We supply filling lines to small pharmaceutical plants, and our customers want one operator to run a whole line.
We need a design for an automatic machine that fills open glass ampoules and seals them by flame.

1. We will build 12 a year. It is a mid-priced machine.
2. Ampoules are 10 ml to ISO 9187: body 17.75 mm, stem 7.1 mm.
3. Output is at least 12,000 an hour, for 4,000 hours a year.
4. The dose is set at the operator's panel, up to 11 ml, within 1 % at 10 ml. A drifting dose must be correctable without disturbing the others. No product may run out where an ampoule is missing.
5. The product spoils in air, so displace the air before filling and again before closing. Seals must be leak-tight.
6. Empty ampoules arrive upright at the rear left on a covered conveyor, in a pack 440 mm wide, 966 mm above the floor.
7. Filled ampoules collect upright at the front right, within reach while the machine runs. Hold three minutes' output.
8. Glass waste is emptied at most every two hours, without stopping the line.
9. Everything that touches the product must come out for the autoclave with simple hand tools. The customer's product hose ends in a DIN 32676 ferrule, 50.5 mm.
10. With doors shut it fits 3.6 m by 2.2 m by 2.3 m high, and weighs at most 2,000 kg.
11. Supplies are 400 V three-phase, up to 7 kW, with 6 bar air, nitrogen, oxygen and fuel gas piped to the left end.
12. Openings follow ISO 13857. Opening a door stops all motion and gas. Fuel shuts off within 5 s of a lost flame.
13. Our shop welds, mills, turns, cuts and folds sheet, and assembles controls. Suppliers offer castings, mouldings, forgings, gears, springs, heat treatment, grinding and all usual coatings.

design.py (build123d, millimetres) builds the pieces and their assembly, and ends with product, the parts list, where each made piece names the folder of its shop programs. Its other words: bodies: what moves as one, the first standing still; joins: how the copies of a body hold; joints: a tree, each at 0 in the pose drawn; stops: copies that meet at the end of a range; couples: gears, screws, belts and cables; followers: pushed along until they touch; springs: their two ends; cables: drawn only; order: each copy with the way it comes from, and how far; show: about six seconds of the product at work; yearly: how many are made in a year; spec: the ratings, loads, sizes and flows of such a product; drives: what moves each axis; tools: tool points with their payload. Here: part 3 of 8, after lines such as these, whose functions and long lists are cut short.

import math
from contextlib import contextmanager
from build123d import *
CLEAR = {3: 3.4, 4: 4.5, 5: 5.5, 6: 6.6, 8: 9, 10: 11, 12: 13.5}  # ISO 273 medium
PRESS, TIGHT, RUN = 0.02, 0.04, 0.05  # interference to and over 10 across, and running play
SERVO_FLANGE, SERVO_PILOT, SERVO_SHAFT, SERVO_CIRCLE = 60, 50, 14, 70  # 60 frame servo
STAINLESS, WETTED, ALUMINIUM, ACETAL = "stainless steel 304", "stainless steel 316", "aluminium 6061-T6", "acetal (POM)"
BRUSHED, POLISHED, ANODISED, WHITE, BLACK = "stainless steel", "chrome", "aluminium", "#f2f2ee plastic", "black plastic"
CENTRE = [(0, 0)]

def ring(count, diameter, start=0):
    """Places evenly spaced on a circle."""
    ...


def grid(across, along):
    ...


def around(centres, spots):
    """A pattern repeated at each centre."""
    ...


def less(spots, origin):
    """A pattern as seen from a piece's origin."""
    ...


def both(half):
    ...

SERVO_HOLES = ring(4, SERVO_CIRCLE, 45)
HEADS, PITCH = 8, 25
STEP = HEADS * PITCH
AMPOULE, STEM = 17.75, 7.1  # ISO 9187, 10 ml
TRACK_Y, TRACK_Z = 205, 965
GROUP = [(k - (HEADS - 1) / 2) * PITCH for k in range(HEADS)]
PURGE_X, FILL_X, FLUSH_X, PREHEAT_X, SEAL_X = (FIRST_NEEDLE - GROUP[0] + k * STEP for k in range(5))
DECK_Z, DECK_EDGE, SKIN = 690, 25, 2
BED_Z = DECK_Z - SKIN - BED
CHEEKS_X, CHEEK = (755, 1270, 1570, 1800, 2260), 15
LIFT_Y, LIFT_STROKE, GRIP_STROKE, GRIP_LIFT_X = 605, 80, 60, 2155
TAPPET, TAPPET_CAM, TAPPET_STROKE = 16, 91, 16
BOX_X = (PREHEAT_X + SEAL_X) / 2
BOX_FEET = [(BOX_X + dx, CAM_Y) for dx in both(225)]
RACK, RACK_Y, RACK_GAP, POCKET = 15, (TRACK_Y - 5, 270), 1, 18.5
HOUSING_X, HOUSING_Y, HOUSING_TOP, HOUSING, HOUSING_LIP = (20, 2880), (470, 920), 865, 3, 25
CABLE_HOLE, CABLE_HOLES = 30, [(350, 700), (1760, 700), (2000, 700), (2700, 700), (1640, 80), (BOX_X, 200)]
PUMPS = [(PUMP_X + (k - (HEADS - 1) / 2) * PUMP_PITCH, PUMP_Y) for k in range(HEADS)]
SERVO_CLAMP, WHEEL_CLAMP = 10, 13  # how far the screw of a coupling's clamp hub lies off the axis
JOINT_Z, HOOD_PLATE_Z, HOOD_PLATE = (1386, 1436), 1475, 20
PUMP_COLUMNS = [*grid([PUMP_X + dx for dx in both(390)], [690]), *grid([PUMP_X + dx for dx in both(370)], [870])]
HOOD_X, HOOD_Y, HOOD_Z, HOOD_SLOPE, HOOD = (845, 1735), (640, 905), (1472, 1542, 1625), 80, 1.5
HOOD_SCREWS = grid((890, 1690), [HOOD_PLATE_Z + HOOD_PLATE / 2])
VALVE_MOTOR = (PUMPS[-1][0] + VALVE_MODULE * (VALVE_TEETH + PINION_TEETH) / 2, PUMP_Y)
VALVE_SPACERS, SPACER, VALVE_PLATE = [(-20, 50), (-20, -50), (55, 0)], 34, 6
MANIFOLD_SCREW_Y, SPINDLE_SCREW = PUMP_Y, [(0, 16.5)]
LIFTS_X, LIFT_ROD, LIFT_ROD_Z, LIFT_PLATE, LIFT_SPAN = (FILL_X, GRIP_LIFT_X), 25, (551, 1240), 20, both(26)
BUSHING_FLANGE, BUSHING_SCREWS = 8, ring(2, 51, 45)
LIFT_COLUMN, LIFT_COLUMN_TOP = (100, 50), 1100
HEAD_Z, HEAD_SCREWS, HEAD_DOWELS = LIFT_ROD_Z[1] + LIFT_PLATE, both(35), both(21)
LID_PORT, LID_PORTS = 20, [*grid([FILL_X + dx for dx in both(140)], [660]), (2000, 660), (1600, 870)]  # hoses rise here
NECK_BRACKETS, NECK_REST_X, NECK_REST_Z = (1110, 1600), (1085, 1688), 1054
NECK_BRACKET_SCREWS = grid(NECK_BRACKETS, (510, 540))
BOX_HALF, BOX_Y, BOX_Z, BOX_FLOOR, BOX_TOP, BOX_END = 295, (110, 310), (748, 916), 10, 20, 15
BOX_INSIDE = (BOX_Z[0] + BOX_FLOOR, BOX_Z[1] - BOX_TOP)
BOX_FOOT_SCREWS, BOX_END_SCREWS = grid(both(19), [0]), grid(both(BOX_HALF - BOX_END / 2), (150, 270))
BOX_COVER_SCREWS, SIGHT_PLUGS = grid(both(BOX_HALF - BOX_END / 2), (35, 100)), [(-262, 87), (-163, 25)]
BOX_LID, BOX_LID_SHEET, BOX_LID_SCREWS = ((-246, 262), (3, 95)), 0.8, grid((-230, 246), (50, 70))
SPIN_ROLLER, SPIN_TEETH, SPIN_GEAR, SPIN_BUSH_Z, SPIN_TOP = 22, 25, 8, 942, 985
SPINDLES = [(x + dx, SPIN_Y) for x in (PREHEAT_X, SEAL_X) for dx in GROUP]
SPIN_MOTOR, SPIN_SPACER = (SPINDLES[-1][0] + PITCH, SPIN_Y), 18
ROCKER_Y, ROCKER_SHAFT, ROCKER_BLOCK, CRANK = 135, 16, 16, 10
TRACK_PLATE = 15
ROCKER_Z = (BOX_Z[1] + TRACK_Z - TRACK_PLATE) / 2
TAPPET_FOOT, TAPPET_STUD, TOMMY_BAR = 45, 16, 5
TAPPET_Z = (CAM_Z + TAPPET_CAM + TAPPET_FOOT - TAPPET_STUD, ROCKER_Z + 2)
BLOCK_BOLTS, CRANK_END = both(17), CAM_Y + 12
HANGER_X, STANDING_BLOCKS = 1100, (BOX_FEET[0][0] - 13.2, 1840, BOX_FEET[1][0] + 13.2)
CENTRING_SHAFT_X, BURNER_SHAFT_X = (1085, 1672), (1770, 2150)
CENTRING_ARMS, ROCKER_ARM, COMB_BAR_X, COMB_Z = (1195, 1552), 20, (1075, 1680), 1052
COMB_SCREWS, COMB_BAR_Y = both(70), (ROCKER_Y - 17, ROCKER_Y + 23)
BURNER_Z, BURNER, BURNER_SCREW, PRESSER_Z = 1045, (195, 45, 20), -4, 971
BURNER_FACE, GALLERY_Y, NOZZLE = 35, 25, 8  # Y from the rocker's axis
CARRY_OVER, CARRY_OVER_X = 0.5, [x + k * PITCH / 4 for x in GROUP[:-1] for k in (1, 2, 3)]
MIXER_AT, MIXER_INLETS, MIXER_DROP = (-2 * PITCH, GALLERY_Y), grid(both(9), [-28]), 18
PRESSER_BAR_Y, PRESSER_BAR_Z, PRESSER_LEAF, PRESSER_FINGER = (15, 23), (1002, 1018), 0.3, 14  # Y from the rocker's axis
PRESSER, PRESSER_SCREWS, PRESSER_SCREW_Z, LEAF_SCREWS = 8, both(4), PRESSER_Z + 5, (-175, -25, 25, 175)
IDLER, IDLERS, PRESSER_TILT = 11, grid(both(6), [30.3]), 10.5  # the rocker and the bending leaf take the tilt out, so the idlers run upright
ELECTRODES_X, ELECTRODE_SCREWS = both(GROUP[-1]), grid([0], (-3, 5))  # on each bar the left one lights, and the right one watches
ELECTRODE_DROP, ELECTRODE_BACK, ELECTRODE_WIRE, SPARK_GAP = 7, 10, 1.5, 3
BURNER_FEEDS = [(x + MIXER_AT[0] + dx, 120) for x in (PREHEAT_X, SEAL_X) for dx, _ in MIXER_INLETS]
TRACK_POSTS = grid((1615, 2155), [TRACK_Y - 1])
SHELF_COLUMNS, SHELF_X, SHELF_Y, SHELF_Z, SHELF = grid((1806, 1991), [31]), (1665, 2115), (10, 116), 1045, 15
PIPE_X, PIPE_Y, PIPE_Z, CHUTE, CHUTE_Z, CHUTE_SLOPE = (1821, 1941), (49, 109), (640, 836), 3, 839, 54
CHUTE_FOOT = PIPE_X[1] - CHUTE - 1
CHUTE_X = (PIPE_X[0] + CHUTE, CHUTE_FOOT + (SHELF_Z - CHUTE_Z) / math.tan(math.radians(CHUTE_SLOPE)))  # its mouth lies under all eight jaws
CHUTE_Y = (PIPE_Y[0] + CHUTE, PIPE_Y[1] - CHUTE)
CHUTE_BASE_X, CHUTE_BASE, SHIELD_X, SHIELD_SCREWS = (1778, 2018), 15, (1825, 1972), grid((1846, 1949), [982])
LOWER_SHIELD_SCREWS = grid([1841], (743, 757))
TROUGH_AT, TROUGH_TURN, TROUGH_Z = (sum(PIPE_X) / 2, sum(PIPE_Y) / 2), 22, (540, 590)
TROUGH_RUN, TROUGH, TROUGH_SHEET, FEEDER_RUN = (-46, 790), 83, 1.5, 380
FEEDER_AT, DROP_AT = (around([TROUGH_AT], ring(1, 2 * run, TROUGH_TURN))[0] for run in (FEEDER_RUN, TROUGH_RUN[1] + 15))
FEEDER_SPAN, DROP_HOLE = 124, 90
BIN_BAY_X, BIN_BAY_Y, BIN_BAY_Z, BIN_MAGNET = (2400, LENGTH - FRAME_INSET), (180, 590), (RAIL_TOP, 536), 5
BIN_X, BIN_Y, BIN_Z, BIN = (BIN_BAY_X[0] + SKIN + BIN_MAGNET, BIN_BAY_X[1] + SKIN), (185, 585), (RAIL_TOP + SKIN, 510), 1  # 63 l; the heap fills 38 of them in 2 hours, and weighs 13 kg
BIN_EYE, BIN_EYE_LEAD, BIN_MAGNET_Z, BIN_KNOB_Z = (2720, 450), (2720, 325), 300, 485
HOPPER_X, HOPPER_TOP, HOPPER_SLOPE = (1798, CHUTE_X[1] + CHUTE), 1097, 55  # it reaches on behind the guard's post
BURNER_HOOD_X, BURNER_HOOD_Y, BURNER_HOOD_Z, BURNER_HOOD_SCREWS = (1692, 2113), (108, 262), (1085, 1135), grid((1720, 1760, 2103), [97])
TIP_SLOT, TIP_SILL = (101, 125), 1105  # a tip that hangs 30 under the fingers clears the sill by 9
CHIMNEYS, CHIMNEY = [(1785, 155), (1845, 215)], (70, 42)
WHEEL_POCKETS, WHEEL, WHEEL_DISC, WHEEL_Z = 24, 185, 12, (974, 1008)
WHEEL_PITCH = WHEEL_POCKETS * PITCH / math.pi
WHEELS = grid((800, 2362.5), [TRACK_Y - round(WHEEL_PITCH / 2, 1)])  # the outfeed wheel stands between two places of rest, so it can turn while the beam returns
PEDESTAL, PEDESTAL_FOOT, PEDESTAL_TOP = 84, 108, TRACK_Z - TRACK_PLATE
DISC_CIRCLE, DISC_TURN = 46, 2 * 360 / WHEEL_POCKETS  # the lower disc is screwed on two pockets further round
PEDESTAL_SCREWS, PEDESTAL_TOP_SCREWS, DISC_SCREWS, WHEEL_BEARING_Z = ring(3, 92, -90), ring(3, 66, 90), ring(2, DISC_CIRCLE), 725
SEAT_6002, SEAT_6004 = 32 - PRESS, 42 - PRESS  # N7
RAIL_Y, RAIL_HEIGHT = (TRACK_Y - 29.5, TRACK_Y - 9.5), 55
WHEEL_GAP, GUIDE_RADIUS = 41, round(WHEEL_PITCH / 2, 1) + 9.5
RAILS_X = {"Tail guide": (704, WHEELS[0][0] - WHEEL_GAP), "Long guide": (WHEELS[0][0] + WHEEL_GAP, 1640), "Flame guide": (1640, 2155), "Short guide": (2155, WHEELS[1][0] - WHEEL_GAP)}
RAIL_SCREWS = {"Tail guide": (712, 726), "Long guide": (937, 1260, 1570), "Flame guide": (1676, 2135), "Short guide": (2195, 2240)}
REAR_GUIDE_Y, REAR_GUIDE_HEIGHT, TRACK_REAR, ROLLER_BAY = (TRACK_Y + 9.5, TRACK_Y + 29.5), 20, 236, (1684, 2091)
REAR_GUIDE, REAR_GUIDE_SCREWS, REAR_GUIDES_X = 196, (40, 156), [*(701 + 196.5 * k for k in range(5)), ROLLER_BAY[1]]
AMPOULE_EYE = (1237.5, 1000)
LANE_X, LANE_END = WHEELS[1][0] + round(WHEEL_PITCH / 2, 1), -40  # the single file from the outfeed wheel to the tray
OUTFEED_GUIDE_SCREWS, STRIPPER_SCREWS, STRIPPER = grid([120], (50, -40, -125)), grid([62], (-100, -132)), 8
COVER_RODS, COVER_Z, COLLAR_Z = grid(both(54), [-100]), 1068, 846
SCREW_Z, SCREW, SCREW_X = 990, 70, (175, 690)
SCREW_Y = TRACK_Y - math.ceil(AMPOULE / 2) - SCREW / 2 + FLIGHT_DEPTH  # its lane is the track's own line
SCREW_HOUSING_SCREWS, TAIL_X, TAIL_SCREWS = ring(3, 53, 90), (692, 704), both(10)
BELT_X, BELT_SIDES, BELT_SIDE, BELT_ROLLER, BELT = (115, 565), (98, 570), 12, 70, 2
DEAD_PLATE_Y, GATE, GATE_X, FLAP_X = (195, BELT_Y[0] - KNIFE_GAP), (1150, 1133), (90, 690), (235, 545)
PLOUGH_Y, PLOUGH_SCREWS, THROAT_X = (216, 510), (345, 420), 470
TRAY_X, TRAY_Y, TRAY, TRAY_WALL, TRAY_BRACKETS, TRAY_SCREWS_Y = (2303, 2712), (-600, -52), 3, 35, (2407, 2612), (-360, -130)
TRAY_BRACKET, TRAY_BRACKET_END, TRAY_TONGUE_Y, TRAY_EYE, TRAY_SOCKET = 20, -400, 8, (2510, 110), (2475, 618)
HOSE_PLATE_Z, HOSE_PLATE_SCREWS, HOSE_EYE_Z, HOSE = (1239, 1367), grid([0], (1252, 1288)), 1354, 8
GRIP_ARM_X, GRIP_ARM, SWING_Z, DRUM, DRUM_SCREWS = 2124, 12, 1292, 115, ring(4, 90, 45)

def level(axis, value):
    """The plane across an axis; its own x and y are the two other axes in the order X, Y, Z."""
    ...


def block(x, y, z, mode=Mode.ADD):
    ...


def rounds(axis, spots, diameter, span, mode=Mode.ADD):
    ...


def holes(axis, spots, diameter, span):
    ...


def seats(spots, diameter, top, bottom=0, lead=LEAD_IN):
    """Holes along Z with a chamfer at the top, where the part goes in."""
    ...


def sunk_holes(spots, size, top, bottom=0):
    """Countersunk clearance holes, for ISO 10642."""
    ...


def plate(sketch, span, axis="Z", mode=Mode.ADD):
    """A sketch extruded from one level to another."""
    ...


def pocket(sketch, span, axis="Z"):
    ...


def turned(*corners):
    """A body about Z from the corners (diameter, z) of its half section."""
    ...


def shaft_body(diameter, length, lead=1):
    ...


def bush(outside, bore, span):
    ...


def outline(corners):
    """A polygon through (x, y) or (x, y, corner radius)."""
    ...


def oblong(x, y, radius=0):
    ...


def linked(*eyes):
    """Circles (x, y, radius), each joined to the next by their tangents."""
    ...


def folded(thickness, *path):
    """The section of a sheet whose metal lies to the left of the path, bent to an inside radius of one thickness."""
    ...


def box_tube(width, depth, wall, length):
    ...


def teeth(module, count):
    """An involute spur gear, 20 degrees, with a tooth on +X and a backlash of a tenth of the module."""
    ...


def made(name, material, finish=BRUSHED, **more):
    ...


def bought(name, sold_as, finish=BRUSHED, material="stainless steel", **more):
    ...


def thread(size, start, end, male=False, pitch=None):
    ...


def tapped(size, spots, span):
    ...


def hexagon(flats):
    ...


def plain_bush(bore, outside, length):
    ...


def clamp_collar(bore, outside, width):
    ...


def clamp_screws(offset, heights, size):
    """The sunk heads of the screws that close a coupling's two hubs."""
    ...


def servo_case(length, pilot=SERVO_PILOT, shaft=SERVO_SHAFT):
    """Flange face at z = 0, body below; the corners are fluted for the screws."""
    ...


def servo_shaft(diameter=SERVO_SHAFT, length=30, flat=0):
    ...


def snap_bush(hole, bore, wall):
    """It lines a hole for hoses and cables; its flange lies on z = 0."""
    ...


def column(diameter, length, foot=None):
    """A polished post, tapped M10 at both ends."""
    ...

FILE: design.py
@made("Hood plate", ALUMINIUM, ANODISED)
def make_hood_plate():
    origin, through, width = (HOOD_X[0], HOOD_Y[0]), (0, HOOD_PLATE), HOOD_Y[1] - HOOD_Y[0]
    with BuildPart() as part:
        block((3, HOOD_X[1] - HOOD_X[0] - 3), (HOOD, width - HOOD), through)
        seats(less([*PUMPS, LID_PORTS[-1]], origin), 25, 0, HOOD_PLATE)
        holes("Z", less(PUMP_COLUMNS, origin), CLEAR[10], through)
        sunk_holes(less(around(PUMPS, SPINDLE_SCREW), origin), 3, HOOD_PLATE)
        holes("Z", less(around([VALVE_MOTOR], VALVE_SPACERS), origin), 5, through)
        for span in ((0, 16), (width - 16, width)):
            holes("Y", less(HOOD_SCREWS, (HOOD_X[0], HOOD_PLATE_Z)), 5, span)
    return part.part


HOOD_SECTION = less([(HOOD_Y[1], HOOD_Z[0]), (HOOD_Y[1], HOOD_Z[2]), (HOOD_Y[0] + HOOD_SLOPE, HOOD_Z[2]), (HOOD_Y[0], HOOD_Z[1]), (HOOD_Y[0], HOOD_Z[0])], (HOOD_Y[0], HOOD_Z[0]))


@made("Pump hood", STAINLESS)
def make_pump_hood():
    with BuildPart() as part:
        plate(folded(HOOD, *HOOD_SECTION), (HOOD, HOOD_X[1] - HOOD_X[0] - HOOD), "X")
        holes("Y", less(HOOD_SCREWS, (HOOD_X[0], HOOD_Z[0])), CLEAR[5], (0, HOOD_Y[1] - HOOD_Y[0]))
    return part.part


@made("Pump hood end", STAINLESS)
def make_pump_hood_end():
    with BuildPart() as part:
        plate(outline([HOOD_SECTION[0], *((*corner, 2 * HOOD) for corner in HOOD_SECTION[1:-1]), HOOD_SECTION[-1]]), (0, HOOD))
    return part.part


# ----- Lifts
@bought("Ball bushing", "flanged ball bushing LMK25LUU", "steel", "steel", grams=540)
def make_ball_bushing():
    with BuildPart() as part:
        plate(oblong(both(25), both(25), 4), (0, BUSHING_FLANGE))
        rounds("Z", CENTRE, 40, (0, 112))
        holes("Z", CENTRE, LIFT_ROD + 0.04, (0, 112))
        holes("Z", ring(4, 51, 45), CLEAR[5], (0, BUSHING_FLANGE))
    return part.part


@made("Lift rod", "hardened shaft steel", POLISHED)
def make_lift_rod():
    return column(LIFT_ROD, LIFT_ROD_Z[1] - LIFT_ROD_Z[0])


@made("Lift foot", "steel C45", "blackened steel")
def make_lift_foot():
    with BuildPart() as part:
        block(both(45), both(25), (0, LIFT_PLATE))
        sunk_holes(grid(LIFT_SPAN, [0]), 10, LIFT_PLATE)
    return part.part


HEAD_ARMS = (0, GRIP_ARM_X + GRIP_ARM / 2 - GRIP_LIFT_X)
SHROUD_SCREWS = both(12)


@made("Lift head", ALUMINIUM, ANODISED)
def make_lift_head():
    with BuildPart() as part:
        plate(oblong(both(40), both(48), 3), (0, LIFT_PLATE))
        sunk_holes(grid(LIFT_SPAN, [0]), 10, LIFT_PLATE)
        holes("Z", grid(HEAD_ARMS, HEAD_SCREWS), CLEAR[6], (0, LIFT_PLATE))
        holes("Z", grid(HEAD_ARMS, HEAD_DOWELS), 4, (0, LIFT_PLATE))
        holes("Y", grid(SHROUD_SCREWS, [LIFT_PLATE / 2]), 5, (-48, -34))
    return part.part


@made("Lift column", STAINLESS)
def make_lift_column():
    with BuildPart() as part:
        box_tube(*LIFT_COLUMN, 2, LIFT_COLUMN_TOP - HOUSING_TOP)
    return part.part


@made("Lift column cap", STAINLESS)
def make_lift_column_cap():
    with BuildPart() as part:
        plate(oblong(both(LIFT_COLUMN[0] / 2), both(LIFT_COLUMN[1] / 2), 4), (0, 5))
        seats(grid(LIFT_SPAN, [0]), 33, 5)
    return part.part


@bought("Wiper", "rod wiper 25 x 33 x 5", BLACK, "rubber FKM", grams=3)
def make_wiper():
    with BuildPart() as part:
        turned((LIFT_ROD + 0.04, 0), (33, 0), (33, 5), (LIFT_ROD + 2, 8), (LIFT_ROD + 0.04, 8))
    return part.part


@bought("Lid grommet", "snap-in cable grommet for a 20 hole, 3 grip", BLACK, "PA6")
def make_lid_grommet():
    return snap_bush(LID_PORT, LID_PORT - 3, HOUSING)


@made("Neck bracket", ALUMINIUM, "dark grey paint")
def make_neck_bracket():
    """The origin is level with the lid's top, under the track's line."""
    top, foot = NECK_REST_Z - HOUSING_TOP, [y - TRACK_Y for _, y in NECK_BRACKET_SCREWS[:2]]
    with BuildPart() as part:
        plate(outline([(foot[0] - 12, 0), (foot[1] + 12, 0), (foot[1] + 12, top, 25), (12, top), (12, top - 18), (foot[0] - 12, top - 34, 20)]), (0, 12))
        holes("Y", grid(foot, [6]), 6, (0, 18))
        holes("Y", [(25, 6)], 5, (top - 13, top))
    return part.part


@made("Neck rest", STAINLESS, POLISHED)
def make_neck_rest():
    """The centring combs press the necks against its front edge."""
    with BuildPart() as part:
        plate(oblong((0, NECK_REST_X[1] - NECK_REST_X[0]), (STEM / 2 + 0.15, 38), 2), (0, 4))
        holes("Z", [(x - NECK_REST_X[0], 25) for x in NECK_BRACKETS], CLEAR[5], (0, 4))
    return part.part


# ----- Sealing box
SPIN_MOTOR_SCREWS = around([SPIN_MOTOR], SERVO_HOLES)
STANDING_BOLTS = around(grid(STANDING_BLOCKS, [ROCKER_Y]), grid([0], BLOCK_BOLTS))


@made("Box foot", STAINLESS, POLISHED)
def make_box_foot():
    """Hollow: a tappet rises through it."""
    height = BOX_Z[0] - DECK_Z
    with BuildPart() as part:
        turned((TAPPET + 2, 0), (72, 0), (72, 14), (54, 44), (54, height), (20, height), (20, height - 20), (TAPPET + 2, height - 20))
        holes("Z", BOX_FOOT_SCREWS, CLEAR[6], (0, height))
    return part.part


@bought("Tappet bush", "sintered bronze bush ISO 2795 16 x 20 x 20", "bronze", "bronze")
def make_tappet_bush():
    return plain_bush(TAPPET, 20, 20)


@made("Tappet", STAINLESS, POLISHED, threads=[thread(12, (0, 0, 0), (0, 0, TAPPET_STUD - 3), True)])
def make_tappet():
    """It screws into its foot up to the shoulder, with thread locker; a tommy bar holds each."""
    length = TAPPET_Z[1] - TAPPET_Z[0]
    with BuildPart() as part:
        turned((0, 0), (10, 0), (12, 1), (12, TAPPET_STUD - 3), (9.5, TAPPET_STUD - 3), (9.5, TAPPET_STUD), (TAPPET, TAPPET_STUD), (TAPPET, length - 4), (4, length), (0, length))
        holes("Y", [(0, TAPPET_STUD + 10)], TOMMY_BAR, both(TAPPET))
    return part.part


@made("Tappet foot", "phosphor bronze", "bronze", threads=tapped(12, CENTRE, (TAPPET_FOOT, TAPPET_FOOT - TAPPET_STUD - 3)))
def make_tappet_foot():
    floor = TAPPET_FOOT - TAPPET_STUD - 6
    with BuildPart() as part:
        turned((0, 0), (54, 0), (56, 1), (56, 6), (28, 12), (28, TAPPET_FOOT - 1), (26, TAPPET_FOOT), (12, TAPPET_FOOT), (12, floor), (0, floor))
        holes("Y", [(0, 16)], TOMMY_BAR, both(14))
    return part.part


@made("Box floor", STAINLESS)
def make_box_floor():
    origin, through = (BOX_X, 0), (0, BOX_FLOOR)
    with BuildPart() as part:
        plate(oblong(both(BOX_HALF), BOX_Y, 2), through)
        holes("Z", less(BOX_FEET, origin), TAPPET + 2, through)
        holes("Z", [*less(around(BOX_FEET, BOX_FOOT_SCREWS), origin), *BOX_END_SCREWS], CLEAR[6], through)
        holes("Z", less(CABLE_HOLES[-1:], origin), CABLE_HOLE, through)
    return part.part


@bought("Box grommet", "snap-in cable grommet for a 30 hole, 10 grip", BLACK, "PA6")
def make_box_grommet():
    return snap_bush(CABLE_HOLE, CABLE_HOLE - 4, BOX_FLOOR)


@made("Box end", STAINLESS)
def make_box_end():
    height = BOX_INSIDE[1] - BOX_INSIDE[0]
    with BuildPart() as part:
        block((BOX_Y[0] + SKIN, BOX_Y[1] - SKIN), (0, height), (0, BOX_END))
        for span in ((0, 18), (height - 18, height)):
            holes("Y", [(y, BOX_END / 2) for _, y in BOX_END_SCREWS[:2]], 6, span)
        for span in ((BOX_Y[0], BOX_Y[0] + 16), (BOX_Y[1] - 16, BOX_Y[1])):
            holes("X", [(z, BOX_END / 2) for _, z in BOX_COVER_SCREWS[:2]], 5, span)
    return part.part

def box_cover(plugs):
    with BuildPart() as part:
        block(both(BOX_HALF), (0.2, BOX_INSIDE[1] - BOX_INSIDE[0] - 0.2), (0, SKIN))
        holes("Z", BOX_COVER_SCREWS, CLEAR[5], (0, SKIN))
        if plugs:
            holes("Z", plugs, 20, (0, SKIN))
            holes("Z", BOX_LID_SCREWS, CLEAR[5], (0, SKIN))
            pocket(oblong((125, 215), (15, 83), 8), (0, SKIN))  # a hand hole
        else:  # vents, so that no gas can gather; the gears are greased through the upper ones
            for x, z in grid((-160, 0, 160), (15, 125)):
                pocket(linked((x - 55, z, 3), (x + 55, z, 3)), (0, SKIN))
    return part.part


@made("Box front", STAINLESS)
def make_box_front():
    return box_cover(SIGHT_PLUGS)


@made("Box cover", STAINLESS)
def make_box_lid():
    through = (0, BOX_LID_SHEET)
    with BuildPart() as part:
        plate(oblong(*BOX_LID, 3), through)
        holes("Z", BOX_LID_SCREWS, CLEAR[5], through)
        holes("Z", SIGHT_PLUGS[1:], 31, through)
    return part.part


@made("Box rear", STAINLESS)
def make_box_rear():
    return box_cover([])


@bought("Sight plug", "push-in sight glass for a 20 hole", POLISHED, "PA6", grams=8)
def make_sight_plug():
    with BuildPart() as part:
        turned((0, -7), (19.5, -7), (21.2, -SKIN), (20, -SKIN), (20, 0), (30, 0), (30, 5), (24, 8), (16, 8), (16, 5), (0, 5))
    return part.part


@made("Box top", ALUMINIUM, ANODISED)
def make_box_top():
    origin, through = (BOX_X, 0), (0, BOX_TOP)
    with BuildPart() as part:
        plate(oblong(both(BOX_HALF), BOX_Y, 2), through)
        seats(less(BOX_FEET, origin), 20, BOX_TOP)
        seats(less(SPINDLES, origin), 14, BOX_TOP)
        holes("Z", less(BURNER_FEEDS, origin), HOSE + 4, through)
        holes("Z", less(BURNER_FEEDS, origin), HOSE + 7, (0, BOX_TOP - 2.6))  # the grommets snap in behind the drill's cone
        with Locations([(x, y, BOX_TOP - 2.15) for x, y in less(BURNER_FEEDS, origin)]):
            Cone((HOSE + 7) / 2, (HOSE + 4) / 2, 0.9, mode=Mode.SUBTRACT)
        holes("Z", less([*SPIN_MOTOR_SCREWS, *STANDING_BOLTS, *TRACK_POSTS], origin), 5, through)
        sunk_holes(BOX_END_SCREWS, 6, BOX_TOP)
    return part.part


@made("Spindle bush", "phosphor bronze", POLISHED)
def make_spindle_bush():
    with BuildPart() as part:
        turned((10, -BOX_TOP), (13, -BOX_TOP), (14 + TIGHT, 1 - BOX_TOP), (14 + TIGHT, 0), (20, 0), (20, SPIN_BUSH_Z - BOX_Z[1] - 3), (14, SPIN_BUSH_Z - BOX_Z[1]), (10, SPIN_BUSH_Z - BOX_Z[1]))
    return part.part


@bought("Spindle liner", "wrapped plain bush ISO 3547 8 x 10 x 10, PTFE-lined, for dry running", "bronze", "bronze")
def make_spindle_liner():
    return plain_bush(8, 10, 10)


SPIN_GEAR_Z = BOX_INSIDE[1] - 0.3 - SPIN_GEAR


@made("Spin spindle", STAINLESS, POLISHED)
def make_spin_spindle():
    """It rests on its bush at z = 0."""
    gear, top = SPIN_GEAR_Z - SPIN_BUSH_Z, SPIN_TOP - SPIN_BUSH_Z
    with BuildPart() as part:
        turned((0, gear), (6.5, gear), (7 + PRESS, gear + 1), (7 + PRESS, gear + SPIN_GEAR), (8 - RUN, gear + SPIN_GEAR), (8 - RUN, 0.1), (12, 0.1), (12, top - 20), (18, top - 20), (18, top - 17), (16, top - 17), (16, top - 0.5), (15, top), (0, top))
    return part.part


@bought("Spin tyre", "silicone roller sleeve 15.5 x 22 x 16", "#d8d4cc plastic", "silicone")
def make_spin_tyre():
    with BuildPart() as part:
        bush(SPIN_ROLLER, 15.5, (0, 16))
    return part.part


@made("Spin gear", "steel C45", "blackened steel")
def make_spin_gear():
    with BuildPart() as part:
        plate(teeth(PITCH / SPIN_TEETH, SPIN_TEETH), (0, SPIN_GEAR))
        holes("Z", CENTRE, 7, (0, SPIN_GEAR))
    return part.part


SPINNER = "three-phase synchronous motor 400 V 0.14 kW 1350 rpm, 60 frame"


@bought("Spin motor case", SPINNER, BLACK, "aluminium", grams=1200)
def make_spin_motor_case():
    return servo_case(108, 30, 7)


@bought("Spin motor shaft", SPINNER, material="steel")
def make_spin_motor_shaft():
    return servo_shaft(7 + PRESS, SPIN_SPACER - 0.5)


@made("Motor spacer", STAINLESS)
def make_motor_spacer():
    with BuildPart() as part:
        bush(10, CLEAR[5], (0, SPIN_SPACER))
    return part.part


# ----- Centring and burner rockers; each piece on a shaft has the rocker's axis as its origin
BLOCK_DROP = ROCKER_Z - BOX_Z[1]


@made("Rocker block", "phosphor bronze", POLISHED)
def make_rocker_block():
    with BuildPart() as part:
        block(both(24), (-BLOCK_DROP, 13), (0, ROCKER_BLOCK))
        seats(CENTRE, ROCKER_SHAFT + RUN, ROCKER_BLOCK)
        holes("Y", grid(BLOCK_BOLTS, [ROCKER_BLOCK / 2]), CLEAR[5], (-BLOCK_DROP, 13))
    return part.part


def rocker_shaft(span, crank):
    with BuildPart() as part:
        shaft_body(ROCKER_SHAFT, span[1] - span[0])
        holes("Y", [(0, crank - span[0])], 4, both(ROCKER_SHAFT))
    return part.part


@made("Centring shaft", STAINLESS, POLISHED)
def make_centring_shaft():
    return rocker_shaft(CENTRING_SHAFT_X, BOX_FEET[0][0])


@made("Burner shaft", STAINLESS, POLISHED)
def make_burner_shaft():
    return rocker_shaft(BURNER_SHAFT_X, BOX_FEET[1][0])


@bought("Collar 16", "clamp collar 16 x 30 x 12", POLISHED, grams=45)
def make_collar_16():
    return clamp_collar(ROCKER_SHAFT, 30, 12)


@made("Crank", STAINLESS)
def make_crank():
    reach, sole = CRANK_END - ROCKER_Y, TAPPET_Z[1] - ROCKER_Z
    with BuildPart() as part:
        plate(outline([(-14, -14, 8), (12, -14, 8), (30, sole, 20), (reach, sole), (reach, 13, 3), (-14, 13, 8)]), (0, CRANK))
        seats(CENTRE, ROCKER_SHAFT, CRANK)
        holes("Y", [(0, CRANK / 2)], 4, both(15))
    return part.part


@made("Crank weight", STAINLESS)
def make_crank_weight():
    """It keeps the crank on its tappet, and presses with 0.6 N on each neck, or closes the pressers."""
    with BuildPart() as part:
        block(both(50), (-40, 0), (0, 30))
    return part.part


@made("Centring arm", STAINLESS)
def make_centring_arm():
    top = COMB_Z - ROCKER_Z
    with BuildPart() as part:
        plate(outline([(-15, -26, 4), (15, -26, 4), (15, 20, 20), (10, 45, 20), (10, top), (-10, top), (-10, 45, 20), (-15, 20, 20)]), (0, ROCKER_ARM))
        seats(CENTRE, ROCKER_SHAFT, ROCKER_ARM)
        holes("Y", [(0, ROCKER_ARM / 2)], 6, (-26, 0))
        holes("Y", [(0, ROCKER_ARM / 2)], 6, (top - 22, top))
    return part.part


@bought("Clamp lever", "adjustable clamp lever M6 x 20", "#d8dad6 paint", grams=45, threads=[thread(6, (0, 0, 0), (0, 0, -20), True)])
def make_clamp_lever():
    with BuildPart() as part:
        turned((0, -20), (5, -20), (6, -19.5), (6, 0), (13, 0), (13, 22), (16, 24), (16, 36), (12, 39), (0, 39))
        plate(linked((4, 31, 5), (62, 52, 3.5)), both(4), "Y")
    return part.part


COMB_BOLTS = around(grid((PURGE_X, FILL_X, FLUSH_X), [ROCKER_Y + 13]), grid(COMB_SCREWS, [0]))


@made("Comb bar", STAINLESS, POLISHED)
def make_comb_bar():
    """An angle along X, with its heel on the origin."""
    origin, width = (COMB_BAR_X[0], COMB_BAR_Y[0]), COMB_BAR_Y[1] - COMB_BAR_Y[0]
    with BuildPart() as part:
        plate(outline([(0, 0), (width, 0), (width, 4), (4, 4), (4, 30), (0, 30)]), (0, COMB_BAR_X[1] - COMB_BAR_X[0]), "X")
        holes("Z", less(grid(CENTRING_ARMS, [ROCKER_Y]), origin), CLEAR[6], (0, 4))
        holes("Z", less(COMB_BOLTS, origin), 4, (0, 4))
    return part.part


def vees(centres, half, root, tip, radius):
    """An edge with a vee at each centre, from right to left."""
    return [corner for x in centres[::-1] for corner in ((x + half, tip), (x, root, radius), (x - half, tip))]


@made("Centring comb", STAINLESS, POLISHED)
def make_centring_comb():
    with BuildPart() as part:
        plate(outline([(-99, 8), (99, 8), (99, 58), *vees(GROUP, 7, 51, 58, 1.5), (-99, 58)]), (0, 3))
        holes("Z", grid(COMB_SCREWS, [13]), CLEAR[4], (0, 3))
    return part.part


PRESSER_BOLT_Z = sum(PRESSER_BAR_Z) / 2


@made("Burner arm", STAINLESS)
def make_burner_arm():
    top, nose, (low, high) = BURNER_Z - ROCKER_Z, PRESSER_BAR_Y[0], (z - ROCKER_Z for z in PRESSER_BAR_Z)
    with BuildPart() as part:
        plate(outline([(-14, -14, 8), (14, -14, 8), (14, 20), (10, 30), (10, low - 8), (nose, low), (nose, high), (10, high + 8), (10, top), (-14, top)]), (0, ROCKER_ARM))
        seats(CENTRE, ROCKER_SHAFT, ROCKER_ARM)
        holes("X", [(0, ROCKER_ARM / 2)], 6, (-14, 0))
        holes("Y", [(BURNER_SCREW, ROCKER_ARM / 2)], 6, (top - 18, top))
        holes("X", [(PRESSER_BOLT_Z - ROCKER_Z, ROCKER_ARM / 2)], 4, (nose - 14, nose))
    return part.part


PRESSERS_X = [x - BOX_X for x, _ in SPINDLES]


@made("Presser bar", STAINLESS)
def make_presser_bar():
    through = (0, PRESSER_BAR_Y[1] - PRESSER_BAR_Y[0])
    with BuildPart() as part:
        block(both(STEP - 1), both(PRESSER_BAR_Z[1] - PRESSER_BOLT_Z), through)
        holes("Z", grid(both(STEP / 2), [0]), CLEAR[4], through)
        holes("Z", grid(LEAF_SCREWS, [0]), 4, through)
    return part.part


@made("Presser spring", "stainless spring steel 301")
def make_presser_spring():
    """A finger for each ampoule, 2.1 N/mm. The rocker closes 1 past the touch, so bodies of 17.55 to 17.95 get 1.6 to 2.5 N."""
    half, tip, side = PRESSER_BAR_Z[1] - PRESSER_BOLT_Z, PRESSER_Z - PRESSER_BOLT_Z, PRESSER_FINGER / 2
    edge = [corner for x in PRESSERS_X[::-1] for corner in ((x + side, -half), (x + side, tip), (x - side, tip), (x - side, -half))]
    with BuildPart() as part:
        plate(outline([(edge[-1][0], half), (edge[0][0], half), *edge[1:-1]]), (0, PRESSER_LEAF))
        holes("Z", grid((*both(STEP / 2), *LEAF_SCREWS), [0]), CLEAR[4], (0, PRESSER_LEAF))
        holes("Z", around(grid(PRESSERS_X, [PRESSER_SCREW_Z - PRESSER_BOLT_Z]), grid(PRESSER_SCREWS, [0])), CLEAR[3], (0, PRESSER_LEAF))
    return part.part


@made("Presser", ALUMINIUM, ANODISED)
def make_presser():
    """Its two idlers cradle one ampoule against its spin roller. The origin is the middle of its slanted heel."""
    half, nose, slant = PRESSER / 2, IDLERS[0][1] + 3, PRESSER / 2 * math.tan(math.radians(PRESSER_TILT))
    with BuildPart() as part:
        plate(outline([(-slant, -half), (nose, -half), (nose, half), (slant, half)]), both(10), "X")
        holes("Z", IDLERS, 3, both(half))
        with Locations(Rot(-PRESSER_TILT, 0, 0)):
            holes("Y", grid(PRESSER_SCREWS, [PRESSER_SCREW_Z - PRESSER_Z - half]), 3, (0, 14))
    return part.part


@bought("Presser idler", "idler roller 11 x 5 on a stud M3: shielded stainless ball bearing with a crowned PEEK tyre, 250 C", "#b9b9b6 plastic", grams=3, threads=[thread(3, (0, 0, 0), (0, 0, -6), True)])
def make_presser_idler():
    with BuildPart() as part:
        turned((0, -6), (2.4, -6), (3, -5.7), (3, 0), (5, 0), (5, 0.5), (IDLER - 1, 0.5), (IDLER, 2.5, 4), (IDLER, 3.5, 4), (IDLER - 1, 5.5), (0, 5.5))
        pocket(hexagon(2), (3.5, 5.5))
    return part.part


@made("Burner bar", "brass C360", POLISHED)
def make_burner_bar():
    """One gallery, plugged at both ends, takes the mixture from below to eight nozzles. Between them a row of small ports carries the flame over."""
    length, width, height = BURNER
    gallery, to_face = [(GALLERY_Y, height / 2)], (GALLERY_Y, BURNER_FACE)
    with BuildPart() as part:
        block(both(length / 2), (BURNER_FACE - width, BURNER_FACE), (0, height))
        holes("X", gallery, 8.5, both(length / 2))
        for end in both(length / 2):
            holes("X", gallery, 10, (end, end - math.copysign(6, end)))
        holes("Y", grid(GROUP, [height / 2]), 5, to_face)
        holes("Y", grid(CARRY_OVER_X, [height / 2]), CARRY_OVER, to_face)
        holes("Z", [MIXER_AT], 8, (0, height - 4))
        holes("Z", around(grid(ELECTRODES_X, [0]), ELECTRODE_SCREWS), 3, (0, 13))
        holes("Z", [(0, BURNER_SCREW)], CLEAR[6], (0, height))
    return part.part


@made("Burner nozzle", "brass C360", "brass", threads=[thread(5, (0, 0, -1.5), (0, 0, -6.5), True)])
def make_burner_nozzle():
    with BuildPart() as part:
        turned((2, -6.5), (4.2, -6.5), (5, -6.1), (5, -1.5), (3.8, -1.5), (3.8, 0), (8, 0), (8, NOZZLE - 2), (4, NOZZLE), (1, NOZZLE), (1, NOZZLE - 6), (2, NOZZLE - 6.2))
    return part.part


@bought("Gas mixer", "angle mixer for fuel gas and oxygen, 2 to 12 l/min, with two unions for steel-braided PTFE hose 6, outlet M8 with sealing lock nut", "brass", "brass", grams=90,
        threads=[thread(8, (0, 0, 0), (0, 0, 5), True)])
def make_gas_mixer():
    """The two gases meet head on, and pass a throat of 11 diameters and a corner before they reach the burner."""
    (left, y), (right, _), middle, throat = *MIXER_INLETS, 7 - MIXER_DROP, 2.5
    with BuildPart() as part:
        turned((0, -MIXER_DROP), (12, -MIXER_DROP), (12, 0), (8, 0), (8, 5), (0, 5))
        plate(hexagon(13), (-4, 0))
        rounds("Y", [(0, middle)], 10, (y, 0))
        plate(oblong((left - 6, right + 6), (y - 7, y + 7), 3), (-MIXER_DROP, middle + 6))
        rounds("Z", MIXER_INLETS, 8, (-MIXER_DROP - 20, -MIXER_DROP))
        for inlet in MIXER_INLETS:
            plate(Pos(*inlet) * hexagon(9), (-MIXER_DROP - 15, -MIXER_DROP - 6))
        holes("Z", MIXER_INLETS, 3, (-MIXER_DROP - 20, middle + 2))
        holes("X", [(y, middle)], throat, (left, right))
        holes("Y", [(0, middle)], throat, (y, 0))
        holes("Z", CENTRE, 3, (middle - 2, 5))
    return part.part


@bought("Flame electrode", "ceramic electrode with flange and Kanthal wire, for spark ignition or ionisation, with glass-fibre lead", WHITE, "ceramic", grams=12)
def make_flame_electrode():
    """It hangs under the burner bar and rocks with it. Its tip stands 3 before the end nozzle's mouth, in the lower edge of that flame."""
    reach, tip = BURNER_FACE + NOZZLE + SPARK_GAP + ELECTRODE_WIRE / 2, (BURNER[2] - ELECTRODE_WIRE) / 2
    with BuildPart() as part:
        with BuildLine(Plane.YZ):
            FilletPolyline((BURNER_FACE, -ELECTRODE_DROP), (reach, -ELECTRODE_DROP), (reach, tip), radius=3)
        with BuildSketch(level("Z", tip)), Locations((0, reach)):
            Circle(ELECTRODE_WIRE / 2)
        sweep()
        rounds("Y", [(0, -ELECTRODE_DROP)], 6, (ELECTRODE_BACK, BURNER_FACE + 5))
        block(both(4), (12, 20), (-ELECTRODE_DROP - 4, 0))
        block(both(4), (-7, 12), (-1.5, 0))
        holes("Z", ELECTRODE_SCREWS, CLEAR[3], (-1.5, 0))
    return part.part


@made("Shelf column", STAINLESS, POLISHED)
def make_shelf_column():
    return column(35, SHELF_Z - DECK_Z - CHUTE_BASE)


@made("Shelf", STAINLESS)
def make_shelf():
    origin = (SHELF_X[0], SHELF_Y[0])
    with BuildPart() as part:
        plate(oblong((0, SHELF_X[1] - origin[0]), (0, SHELF_Y[1] - origin[1]), 4), (0, SHELF))
        pocket(oblong([x - origin[0] for x in CHUTE_X], [y - origin[1] for y in CHUTE_Y], 5), (0, SHELF))
        sunk_holes(less(SHELF_COLUMNS, origin), 10, SHELF)
        holes("Z", less(BURNER_HOOD_SCREWS, origin), 5, (0, SHELF))
    return part.part


def leaning(points, angle):
    """Points (level, up) as (along, out) on a sheet that rises at this angle."""
    cos, sin = math.cos(math.radians(angle)), math.sin(math.radians(angle))
    return [(a * cos + b * sin, a * sin - b * cos) for a, b in points]


CHUTE_HEIGHT, CHUTE_WIDTH = SHELF_Z - CHUTE_Z, CHUTE_Y[1] - CHUTE_Y[0]


@made("Chute", STAINLESS)
def make_chute():
    """Its front and its left wall."""
    foot, top = (x + CHUTE / math.sin(math.radians(CHUTE_SLOPE)) - PIPE_X[0] for x in (CHUTE_FOOT, CHUTE_X[1]))
    with BuildPart() as part:
        plate(folded(CHUTE, (0, CHUTE + CHUTE_WIDTH), (0, 0), (top, 0)), (0, CHUTE_HEIGHT))
        pocket(outline([(foot, 0), (top, 0), (top, CHUTE_HEIGHT)]), (0, CHUTE), "Y")
        holes("Y", less(SHIELD_SCREWS, (PIPE_X[0], CHUTE_Z)), CLEAR[5], (0, CHUTE))
    return part.part


@made("Tip gutter", STAINLESS, POLISHED)
def make_tip_gutter():
    """The chute's sloping floor, along Y, and its back."""
    length, left = CHUTE_HEIGHT / math.sin(math.radians(CHUTE_SLOPE)) - CHUTE, PIPE_X[0] - CHUTE_FOOT
    back = leaning([(CHUTE_X[1] - CHUTE_FOOT - 8, CHUTE_HEIGHT), (left, CHUTE_HEIGHT), (left, 0), (-8, 0)], CHUTE_SLOPE)
    with BuildPart() as part:
        plate(folded(CHUTE, (CHUTE_WIDTH + CHUTE, -CHUTE - 1), (CHUTE_WIDTH + CHUTE, CHUTE), (0, CHUTE)), (0, length), "Y")
        plate(outline([(0, -CHUTE), (length, -CHUTE), *back]), (CHUTE_WIDTH, CHUTE_WIDTH + CHUTE), "X")
    return part.part


@made("Waste pipe", STAINLESS)
def make_waste_pipe():
    front = (PIPE_Y[0] - PIPE_Y[1]) / 2
    with BuildPart() as part:
        box_tube(PIPE_X[1] - PIPE_X[0], PIPE_Y[1] - PIPE_Y[0], CHUTE, PIPE_Z[1] - PIPE_Z[0])
        holes("Y", less(LOWER_SHIELD_SCREWS, (sum(PIPE_X) / 2, PIPE_Z[0])), 4, (front, front + CHUTE))
    return part.part


@made("Chute base", STAINLESS, POLISHED)
def make_chute_base():
    origin, (x0, x1), (front, rear) = (CHUTE_BASE_X[0], SHELF_Y[0]), CHUTE_BASE_X, (SHELF_Y[0], PIPE_Y[1])
    notch = [(PIPE_X[1], rear), (PIPE_X[1], PIPE_Y[0], 2 * CHUTE), (PIPE_X[0], PIPE_Y[0], 2 * CHUTE), (PIPE_X[0], rear)]
    with BuildPart() as part:
        plate(outline(less([(x0, front, 10), (x1, front, 10), (x1, rear, 10), *notch, (x0, rear, 10)], origin)), (0, CHUTE_BASE))
        holes("Z", less(SHELF_COLUMNS, origin), CLEAR[10], (0, CHUTE_BASE))
    return part.part


def shield(span, screws, size):
    """It closes the front between the columns."""
    with BuildPart() as part:
        block((0, SHIELD_X[1] - SHIELD_X[0]), (0, span[1] - span[0]), (0, SKIN))
        holes("Z", less(screws, (SHIELD_X[0], span[0])), CLEAR[size], (0, SKIN))
    return part.part


@made("Upper shield", STAINLESS)
def make_upper_shield():
    return shield((CHUTE_Z, SHELF_Z - 1), SHIELD_SCREWS, 5)


@made("Lower shield", STAINLESS)
def make_lower_shield():
    return shield((DECK_Z + CHUTE_BASE, CHUTE_Z - 1), LOWER_SHIELD_SCREWS, 4)


@bought("Tip feeder", "overhead vibratory tube feeder 24 V 15 W, 6 m/min, with controller, rubber mounts, inlet funnel and a 304 tube 83 x 50 x 840", grams=6000)
def make_tip_feeder():
    """The origin is on the bed's underside, in the waste pipe's middle; the tube runs along X."""
    (floor, roof), rim, wall, turn = [z - BED_Z for z in TROUGH_Z], PIPE_Z[0] + 5 - BED_Z, TROUGH_SHEET, Rot(0, 0, -TROUGH_TURN)
    mouth, neck = [(high - low) / 2 + 6 for low, high in (PIPE_X, PIPE_Y)], (32, 25)
    funnel = lambda out: [Pos(0, 0, z) * turn * oblong(both(x + out), both(y + out)) for (x, y), z in ((neck, roof), (mouth, rim))]
    with BuildPart() as part:
        block(TROUGH_RUN, both(TROUGH / 2), (floor, roof))
        block((TROUGH_RUN[0] + wall, TROUGH_RUN[1]), both(TROUGH / 2 - wall), (floor + wall, roof - wall), Mode.SUBTRACT)
        loft(funnel(wall))
        loft(funnel(0), mode=Mode.SUBTRACT)
        pocket(turn * oblong(*map(both, neck)), (roof - wall, roof))
        plate(outline([(FEEDER_RUN + dx, z) for dx, z in ((-75, roof), (55, roof), (75, -8), (-55, -8))]), both(25), "Y")
        plate(oblong((FEEDER_RUN - 25, FEEDER_RUN + 25), both(70), 4), (-8, 0))
        holes("Z", grid([FEEDER_RUN], both(FEEDER_SPAN / 2)), CLEAR[5], (-8, 0))
    return part.part


BIN_SIZE, BIN_AT = (BIN_X[1] - BIN_X[0], BIN_Y[1] - BIN_Y[0]), (sum(BIN_X) / 2, sum(BIN_Y) / 2)
BIN_BAY_ORIGIN = (BIN_BAY_X[0], BIN_BAY_Y[0])
BIN_BAY_SIZE = [high - low for low, high in (BIN_BAY_X, BIN_BAY_Y, BIN_BAY_Z)]


@made("Bin shelf", STAINLESS)
def make_bin_shelf():
    """The bay's floor and its two sides. It spans two cross rails, and passes a cheek and an upright on the first."""
    (length, width, height), rail = BIN_BAY_SIZE, CHEEKS_X[-1] + CHEEK + 3 - BIN_BAY_X[0]
    with BuildPart() as part:
        plate(folded(SKIN, (0, height), (0, 0), (width, 0), (width, height)), (0, length), "X")
        plate(outline([(rail, 3 * SKIN), (0, 3 * SKIN), (0, width - 3 * SKIN), (-60, 260), (rail, 260)]), (0, SKIN))
    return part.part


@made("Bin roof", STAINLESS)
def make_bin_roof():
    """The bay's roof, and its wall against the drive; it is welded in between the sides."""
    length, width, height = BIN_BAY_SIZE
    with BuildPart() as part:
        plate(folded(SKIN, (length, height), (0, height), (0, 2 * SKIN)), (SKIN, width - SKIN), "Y")
        for spot, diameter in ((DROP_AT, DROP_HOLE), (BIN_EYE, CLEAR[5]), (BIN_EYE_LEAD, HOSE + 4)):
            holes("Z", less([spot], BIN_BAY_ORIGIN), diameter, (height - SKIN, height))
    return part.part


@made("Bin", "stainless steel 430")
def make_bin():
    """Two walls; two of these make the four. The grade is one that a magnet holds."""
    x, y = (size / 2 for size in BIN_SIZE)
    with BuildPart() as part:
        plate(folded(BIN, (-x, y - BIN), (-x, -y), (x, -y)), (0, BIN_Z[1] - BIN_Z[0] - BIN))
        holes("X", [(0, BIN_KNOB_Z - BIN_Z[0] - BIN)], CLEAR[10], (-x, BIN - x))
    return part.part


@made("Bin floor", "stainless steel 430")
def make_bin_floor():
    with BuildPart() as part:
        block(*(both(size / 2) for size in BIN_SIZE), (0, BIN))
    return part.part


@made("Hopper", STAINLESS)
def make_hopper():
    """Its sloping front lies along Y, and its two ends reach back to the burner hood."""
    width, height, reach = HOPPER_X[1] - HOPPER_X[0], HOPPER_TOP - SHELF_Z - SHELF, CHUTE_Y[0] - BURNER_HOOD_Y[0]
    length, bend = height / math.sin(math.radians(HOPPER_SLOPE)), -2 * CHUTE
    end = leaning([(length * math.cos(math.radians(HOPPER_SLOPE)) - 12, height + 5), (reach, height + 5), (reach, 0), (-16, 0)], HOPPER_SLOPE)
    with BuildPart() as part:
        plate(folded(CHUTE, (width, bend - 3), (width, 0), (0, 0), (0, bend - 3)), (0, length), "Y")
        for span in ((0, CHUTE), (width - CHUTE, width)):
            plate(outline([(0, bend), (length, bend), (length, bend - 3), *end, (0, bend - 3)]), span, "X")
    return part.part


@made("Burner hood", STAINLESS, POLISHED)
def make_burner_hood():
    """The origin is the foot of its front wall, at the left end."""
    x0, y0, z0 = BURNER_HOOD_X[0], BURNER_HOOD_Y[0], SHELF_Z + SHELF
    length, depth, top = BURNER_HOOD_X[1] - x0, BURNER_HOOD_Y[1] - y0, BURNER_HOOD_Z[1] - z0
    with BuildPart() as part:
        plate(folded(SKIN, (depth, BURNER_HOOD_Z[0] - z0), (depth, top), (0, top), (0, 2 * SKIN)), (0, length), "X")
        for span in ((0, HOPPER_X[0] - x0 - 4), (HOPPER_X[1] - x0 + 4, length)):
            plate(folded(SKIN, (0, 10), (0, SKIN), (-20, SKIN)), span, "X")
        pocket(oblong([SEAL_X - x0 + dx for dx in both(TIP_SLOT[0])], (-10, TIP_SLOT[1]), 5), (TIP_SILL - z0, top))  # open through the front wall
        holes("Z", less(CHIMNEYS, (x0, y0)), CHIMNEY[0] - 4, (top - SKIN, top))
        holes("Z", less(BURNER_HOOD_SCREWS, (x0, y0)), CLEAR[5], (0, SKIN))
    return part.part


@made("Chimney", STAINLESS, POLISHED)
def make_chimney():
    with BuildPart() as part:
        bush(CHIMNEY[0], CHIMNEY[0] - 4, (0, CHIMNEY[1]))
    return part.part


# ----- Track and star wheels
RAIL_BOLTS, FLAME_BOLTS = (grid(xs, [sum(RAIL_Y) / 2]) for xs in (RAIL_SCREWS["Long guide"] + RAIL_SCREWS["Short guide"], RAIL_SCREWS["Flame guide"]))
REAR_GUIDE_BOLTS = grid([x + dx for x in REAR_GUIDES_X for dx in REAR_GUIDE_SCREWS], [sum(REAR_GUIDE_Y) / 2])
TAIL_BOLTS = [*((sum(TAIL_X) / 2, SCREW_Y + dy) for dy in TAIL_SCREWS), *grid(RAIL_SCREWS["Tail guide"], [sum(RAIL_Y) / 2])]
HANGER_BOLTS = [(HANGER_X, ROCKER_Y + dy) for dy in BLOCK_BOLTS]
TRAY_BOLTS = grid(TRAY_BRACKETS, [TRAY_TONGUE_Y + 14])


@made("Track", STAINLESS, POLISHED)
def make_track():
    """One plate from the screw to the tray: the ampoules slide on it. Its origin is under the transfer wheel."""
    origin, through, (out, _) = WHEELS[0], (0, TRACK_PLATE), WHEELS[1]
    start, tail, front, bay = BELT_SIDES[1] + BELT_SIDE + 2, TAIL_X[0], RAIL_Y[0] - 0.5, TRACK_Y + 10.5
    corners = [(start, DEAD_PLATE_Y[0]), (tail, DEAD_PLATE_Y[0]), (tail, 60, 30), (740, 18, 20), (860, 18, 20), (910, 70, 30), (910, front, 10),
               (HANGER_X - 12, front, 6), (HANGER_X - 12, 108, 4), (HANGER_X + 12, 108, 4), (HANGER_X + 12, front, 6), (out - 110, front, 10), (out - 110, 60, 30),
               (TRAY_X[0], LANE_END), (TRAY_X[1], LANE_END), (TRAY_X[1], 100, 20), (out + 150, TRACK_REAR, 40),
               (ROLLER_BAY[1], TRACK_REAR), (ROLLER_BAY[1], bay, 4), (ROLLER_BAY[0], bay, 4), (ROLLER_BAY[0], TRACK_REAR), (start, TRACK_REAR)]
    with BuildPart() as part:
        plate(outline(less(corners, origin)), through)
        holes("Z", less(WHEELS, origin), 34, through)
        holes("Z", less(RAIL_BOLTS, origin), CLEAR[6], through)
        holes("Z", less(TAIL_BOLTS, origin), CLEAR[5], through)
        guides = [*REAR_GUIDE_BOLTS, *around(WHEELS[1:], OUTFEED_GUIDE_SCREWS + STRIPPER_SCREWS)]
        holes("Z", less([*guides, *FLAME_BOLTS, *HANGER_BOLTS, *TRAY_BOLTS, TRAY_EYE], origin), 5, through)
        sunk_holes(less([*around(WHEELS, PEDESTAL_TOP_SCREWS), *TRACK_POSTS], origin), 5, TRACK_PLATE)
    return part.part


WEDGE = 30  # where a guide meets a wheel


def guide(name):
    """The front rail of the track, along X from its left end."""
    (x0, x1), width = RAILS_X[name], RAIL_Y[1] - RAIL_Y[0]
    ends, run = (0.25, x1 - x0 - 0.25), width / math.tan(math.radians(WEDGE))
    size, depth = {"Flame guide": (CLEAR[5], RAIL_HEIGHT), "Tail guide": (5, 18)}.get(name, (6, 18))
    with BuildPart() as part:
        block(ends, both(width / 2), (0, RAIL_HEIGHT))
        if name == "Flame guide":  # the pressers work through this gap
            pocket(oblong((BOX_X - 202 - x0, BOX_X + 202 - x0), (-10, 31), 4), both(width), "Y")
        else:
            tip, back = (ends[0], run) if name == "Long guide" else (ends[1], -run)
            pocket(outline([(tip, -width / 2), (tip + back, -width / 2), (tip, width / 2)]), (0, RAIL_HEIGHT))
        if name == "Long guide":
            holes("Y", less([AMPOULE_EYE], (x0, TRACK_Z)), 6, both(width / 2))
        holes("Z", [(x - x0, 0) for x in RAIL_SCREWS[name]], size, (0, depth))
    return part.part


@made("Tail guide", ACETAL, WHITE)
def make_tail_guide():
    return guide("Tail guide")


@made("Long guide", ACETAL, WHITE)
def make_long_guide():
    return guide("Long guide")


@made("Flame guide", STAINLESS)
def make_flame_guide():
    return guide("Flame guide")


@made("Short guide", ACETAL, WHITE)
def make_short_guide():
    return guide("Short guide")


@made("Rear guide", ACETAL, WHITE)
def make_rear_guide():
    """Under the racks: with the front guide it makes a channel, in which the ampoules wait while the beam returns."""
    half = (REAR_GUIDE_Y[1] - REAR_GUIDE_Y[0]) / 2
    with BuildPart() as part:
        plate(outline([(0, 1 - half), (6, -half), (REAR_GUIDE, -half), (REAR_GUIDE, half), (0, half)]), (0, REAR_GUIDE_HEIGHT))
        sunk_holes(grid(REAR_GUIDE_SCREWS, [0]), 5, REAR_GUIDE_HEIGHT)
    return part.part


@bought("Ampoule eye", "photoelectric sensor for clear glass 24 V, M6", grams=6, threads=[thread(6, (0, 0, 0), (0, 0, -18), True)])
def make_ampoule_eye():
    with BuildPart() as part:
        turned((0, -18), (6, -18), (6, 14), (0, 14))
        plate(hexagon(10), (0, 3))
    return part.part


@made("Pedestal", ALUMINIUM, "#c3cdd0 paint")
def make_pedestal():
    height, seat = PEDESTAL_TOP - DECK_Z, WHEEL_BEARING_Z - DECK_Z
    with BuildPart() as part:
        turned((44, -6), (SERVO_PILOT - 1, -6), (SERVO_PILOT + 0.1, -5.5), (SERVO_PILOT + 0.1, 0), (PEDESTAL_FOOT, 0), (PEDESTAL_FOOT, 18), (PEDESTAL, 145), (PEDESTAL, height), (43, height), (SEAT_6004, height - 0.5), (SEAT_6004, height - 12), (36, height - 12), (36, seat + 12), (SEAT_6004, seat + 12), (SEAT_6004, seat), (44, seat - 1))
        holes("Z", PEDESTAL_SCREWS, 6, (0, 18))
        holes("Y", [(WHEEL_CLAMP, 26)], 8, (0, PEDESTAL_FOOT))  # for the key, in line with the coupling's screw
        holes("Z", PEDESTAL_TOP_SCREWS, 5, (height - 16, height))
    return part.part


WHEEL_SHAFT_Z = (BED_Z + 38, WHEEL_Z[1] + WHEEL_DISC - 2)

@made("Wheel shaft", STAINLESS)
def make_wheel_shaft():
    """A bearing goes on from each end, up to a shoulder; only their seats are tight."""
    lower, upper, length = (z - WHEEL_SHAFT_Z[0] for z in (WHEEL_BEARING_Z, PEDESTAL_TOP, WHEEL_SHAFT_Z[1]))
    with BuildPart() as part:
        turned((0, 0), (SERVO_SHAFT - 1, 0), (SERVO_SHAFT, 0.5), (SERVO_SHAFT, lower - 1), (18, lower - 1), (20, lower), (20, lower + 12), (24, lower + 12),
               (24, upper - 12), (20, upper - 12), (20, upper), (20 - RUN, upper + 1), (20 - RUN, length - 1), (18, length), (0, length))
        holes("Z", CENTRE, 10, (length - 26, length))
    return part.part


@bought("Wheel coupling", "bellows coupling 14 to 14, 18 N m, with clamp hubs", ANODISED, "aluminium", grams=110)
def make_wheel_coupling():
    with BuildPart() as part:
        turned((SERVO_SHAFT, 0), (40, 0), (40, 14), (35, 14), (35, 26), (40, 26), (40, 40), (SERVO_SHAFT, 40))
        clamp_screws(WHEEL_CLAMP, (7, 33), 4)
    return part.part


@made("Wheel hub", ALUMINIUM, ANODISED)
def make_wheel_hub():
    lower, upper = (z - PEDESTAL_TOP for z in WHEEL_Z)
    with BuildPart() as part:
        turned((20, 0), (26, 0), (26, lower), (30 - RUN, lower), (30 - RUN, lower + WHEEL_DISC), (60, lower + WHEEL_DISC), (60, upper), (30 - RUN, upper), (30 - RUN, upper + WHEEL_DISC), (20, upper + WHEEL_DISC))
        holes("Z", [*DISC_SCREWS, *ring(2, DISC_CIRCLE, DISC_TURN)], 5, (lower + WHEEL_DISC, upper))
        holes("Y", [(0, (lower + WHEEL_DISC + upper) / 2)], 6, (-30, 0))
    return part.part


@made("Star wheel", ACETAL, WHITE)
def make_star_wheel():
    with BuildPart() as part:
        bush(WHEEL, 30, (0, WHEEL_DISC))
        holes("Z", ring(WHEEL_POCKETS, WHEEL_PITCH), POCKET, (0, WHEEL_DISC))
        sunk_holes(DISC_SCREWS, 5, WHEEL_DISC)
    return part.part


@bought("Star knob", "star knob DIN 6336 50, M10 x 20", BLACK, "bakelite", grams=45, threads=[thread(10, (0, 0, 0), (0, 0, -20), True)])
def make_star_knob():
    with BuildPart() as part:
        turned((0, -20), (9, -20), (10, -19.5), (10, 0), (26, 0), (26, 17), (52, 21), (52, 30), (40, 35), (0, 35))
        holes("Z", ring(7, 62), 19, (15, 35))
    return part.part


@made("Infeed guide", ACETAL, WHITE)
def make_infeed_guide():
    """Two of them, under and over the pickup rack, steer the belt's ampoules to the throat and keep them upright in the flights."""
    wall, lane = BELT_SIDES[1], TRACK_Y + 9.3
    corners = [(THROAT_X, lane, 15), (700, lane), (700, TRACK_REAR, 4), (wall, TRACK_REAR, 6), (wall, 560), (wall - 2, 560), (THROAT_X, 320, 60)]
    with BuildPart() as part:
        plate(outline(less(corners, (wall, TRACK_Y))), (0, WHEEL_DISC))
        holes("X", [(y - TRACK_Y, WHEEL_DISC / 2) for y in PLOUGH_SCREWS], 5, (-18, 0))
    return part.part


LANE_RUN = LANE_END + 1 - WHEELS[1][1]


@made("Outfeed guide", ACETAL, WHITE)
def make_outfeed_guide():
    """Two of them, under and over the rack, lead in along the track, follow the wheel for a quarter turn, and run on as the lane's outer wall."""
    back = TRACK_REAR - WHEELS[1][1]
    with BuildPart() as part:
        plate(outline([(-66, GUIDE_RADIUS + 3), (-50, GUIDE_RADIUS), (GUIDE_RADIUS, GUIDE_RADIUS, GUIDE_RADIUS), (GUIDE_RADIUS, LANE_RUN), (135, LANE_RUN, 4), (135, back, 70), (-66, back, 4)]), (0, WHEEL_DISC))
        holes("Z", OUTFEED_GUIDE_SCREWS, CLEAR[5], (0, WHEEL_DISC))
    return part.part


@made("Stripper", ACETAL, WHITE)
def make_stripper():
    """Its finger reaches between the two discs, and is the lane's inner wall."""
    wall = GUIDE_RADIUS - 19
    with BuildPart() as part:
        plate(outline([(wall, LANE_RUN), (wall, -5), (wall - 3, 12), (wall - 12, 12, 4), (48, -60, 30), (48, LANE_RUN, 4)]), (0, STRIPPER))
        sunk_holes(STRIPPER_SCREWS, 5, STRIPPER)
    return part.part


@made("Cover collar", ALUMINIUM, ANODISED)
def make_cover_collar():
    with BuildPart() as part:
        plate(outline([(-62, -109, 6), (62, -109, 6), (56, 56, 45), (-56, 56, 45)]), (0, 15))
        holes("Z", CENTRE, PEDESTAL + 0.2, (0, 15))
        holes("Z", COVER_RODS, CLEAR[5], (0, 15))
        holes("Y", [(0, 7.5)], 6, (0, 56))
    return part.part


@made("Cover rod", STAINLESS, POLISHED)
def make_cover_rod():
    length = COVER_Z - COLLAR_Z - 15
    with BuildPart() as part:
        rounds("Z", CENTRE, 10, (0, length))
        for span in ((0, 15), (length - 15, length)):
            holes("Z", CENTRE, 5, span)
    return part.part


@made("Wheel cover", "acrylic", "clear")
def make_wheel_cover():
    with BuildPart() as part:
        plate(outline([(-70, -112, 10), (70, -112, 10), (130, -20, 30), (130, 110, 30), (-88, 110, 10), (-88, -60, 20)]), (0, 5))
        holes("Z", COVER_RODS, CLEAR[5], (0, 5))
    return part.part


# ----- Feed screw
SCREW_LENGTH = SCREW_X[1] - SCREW_X[0]
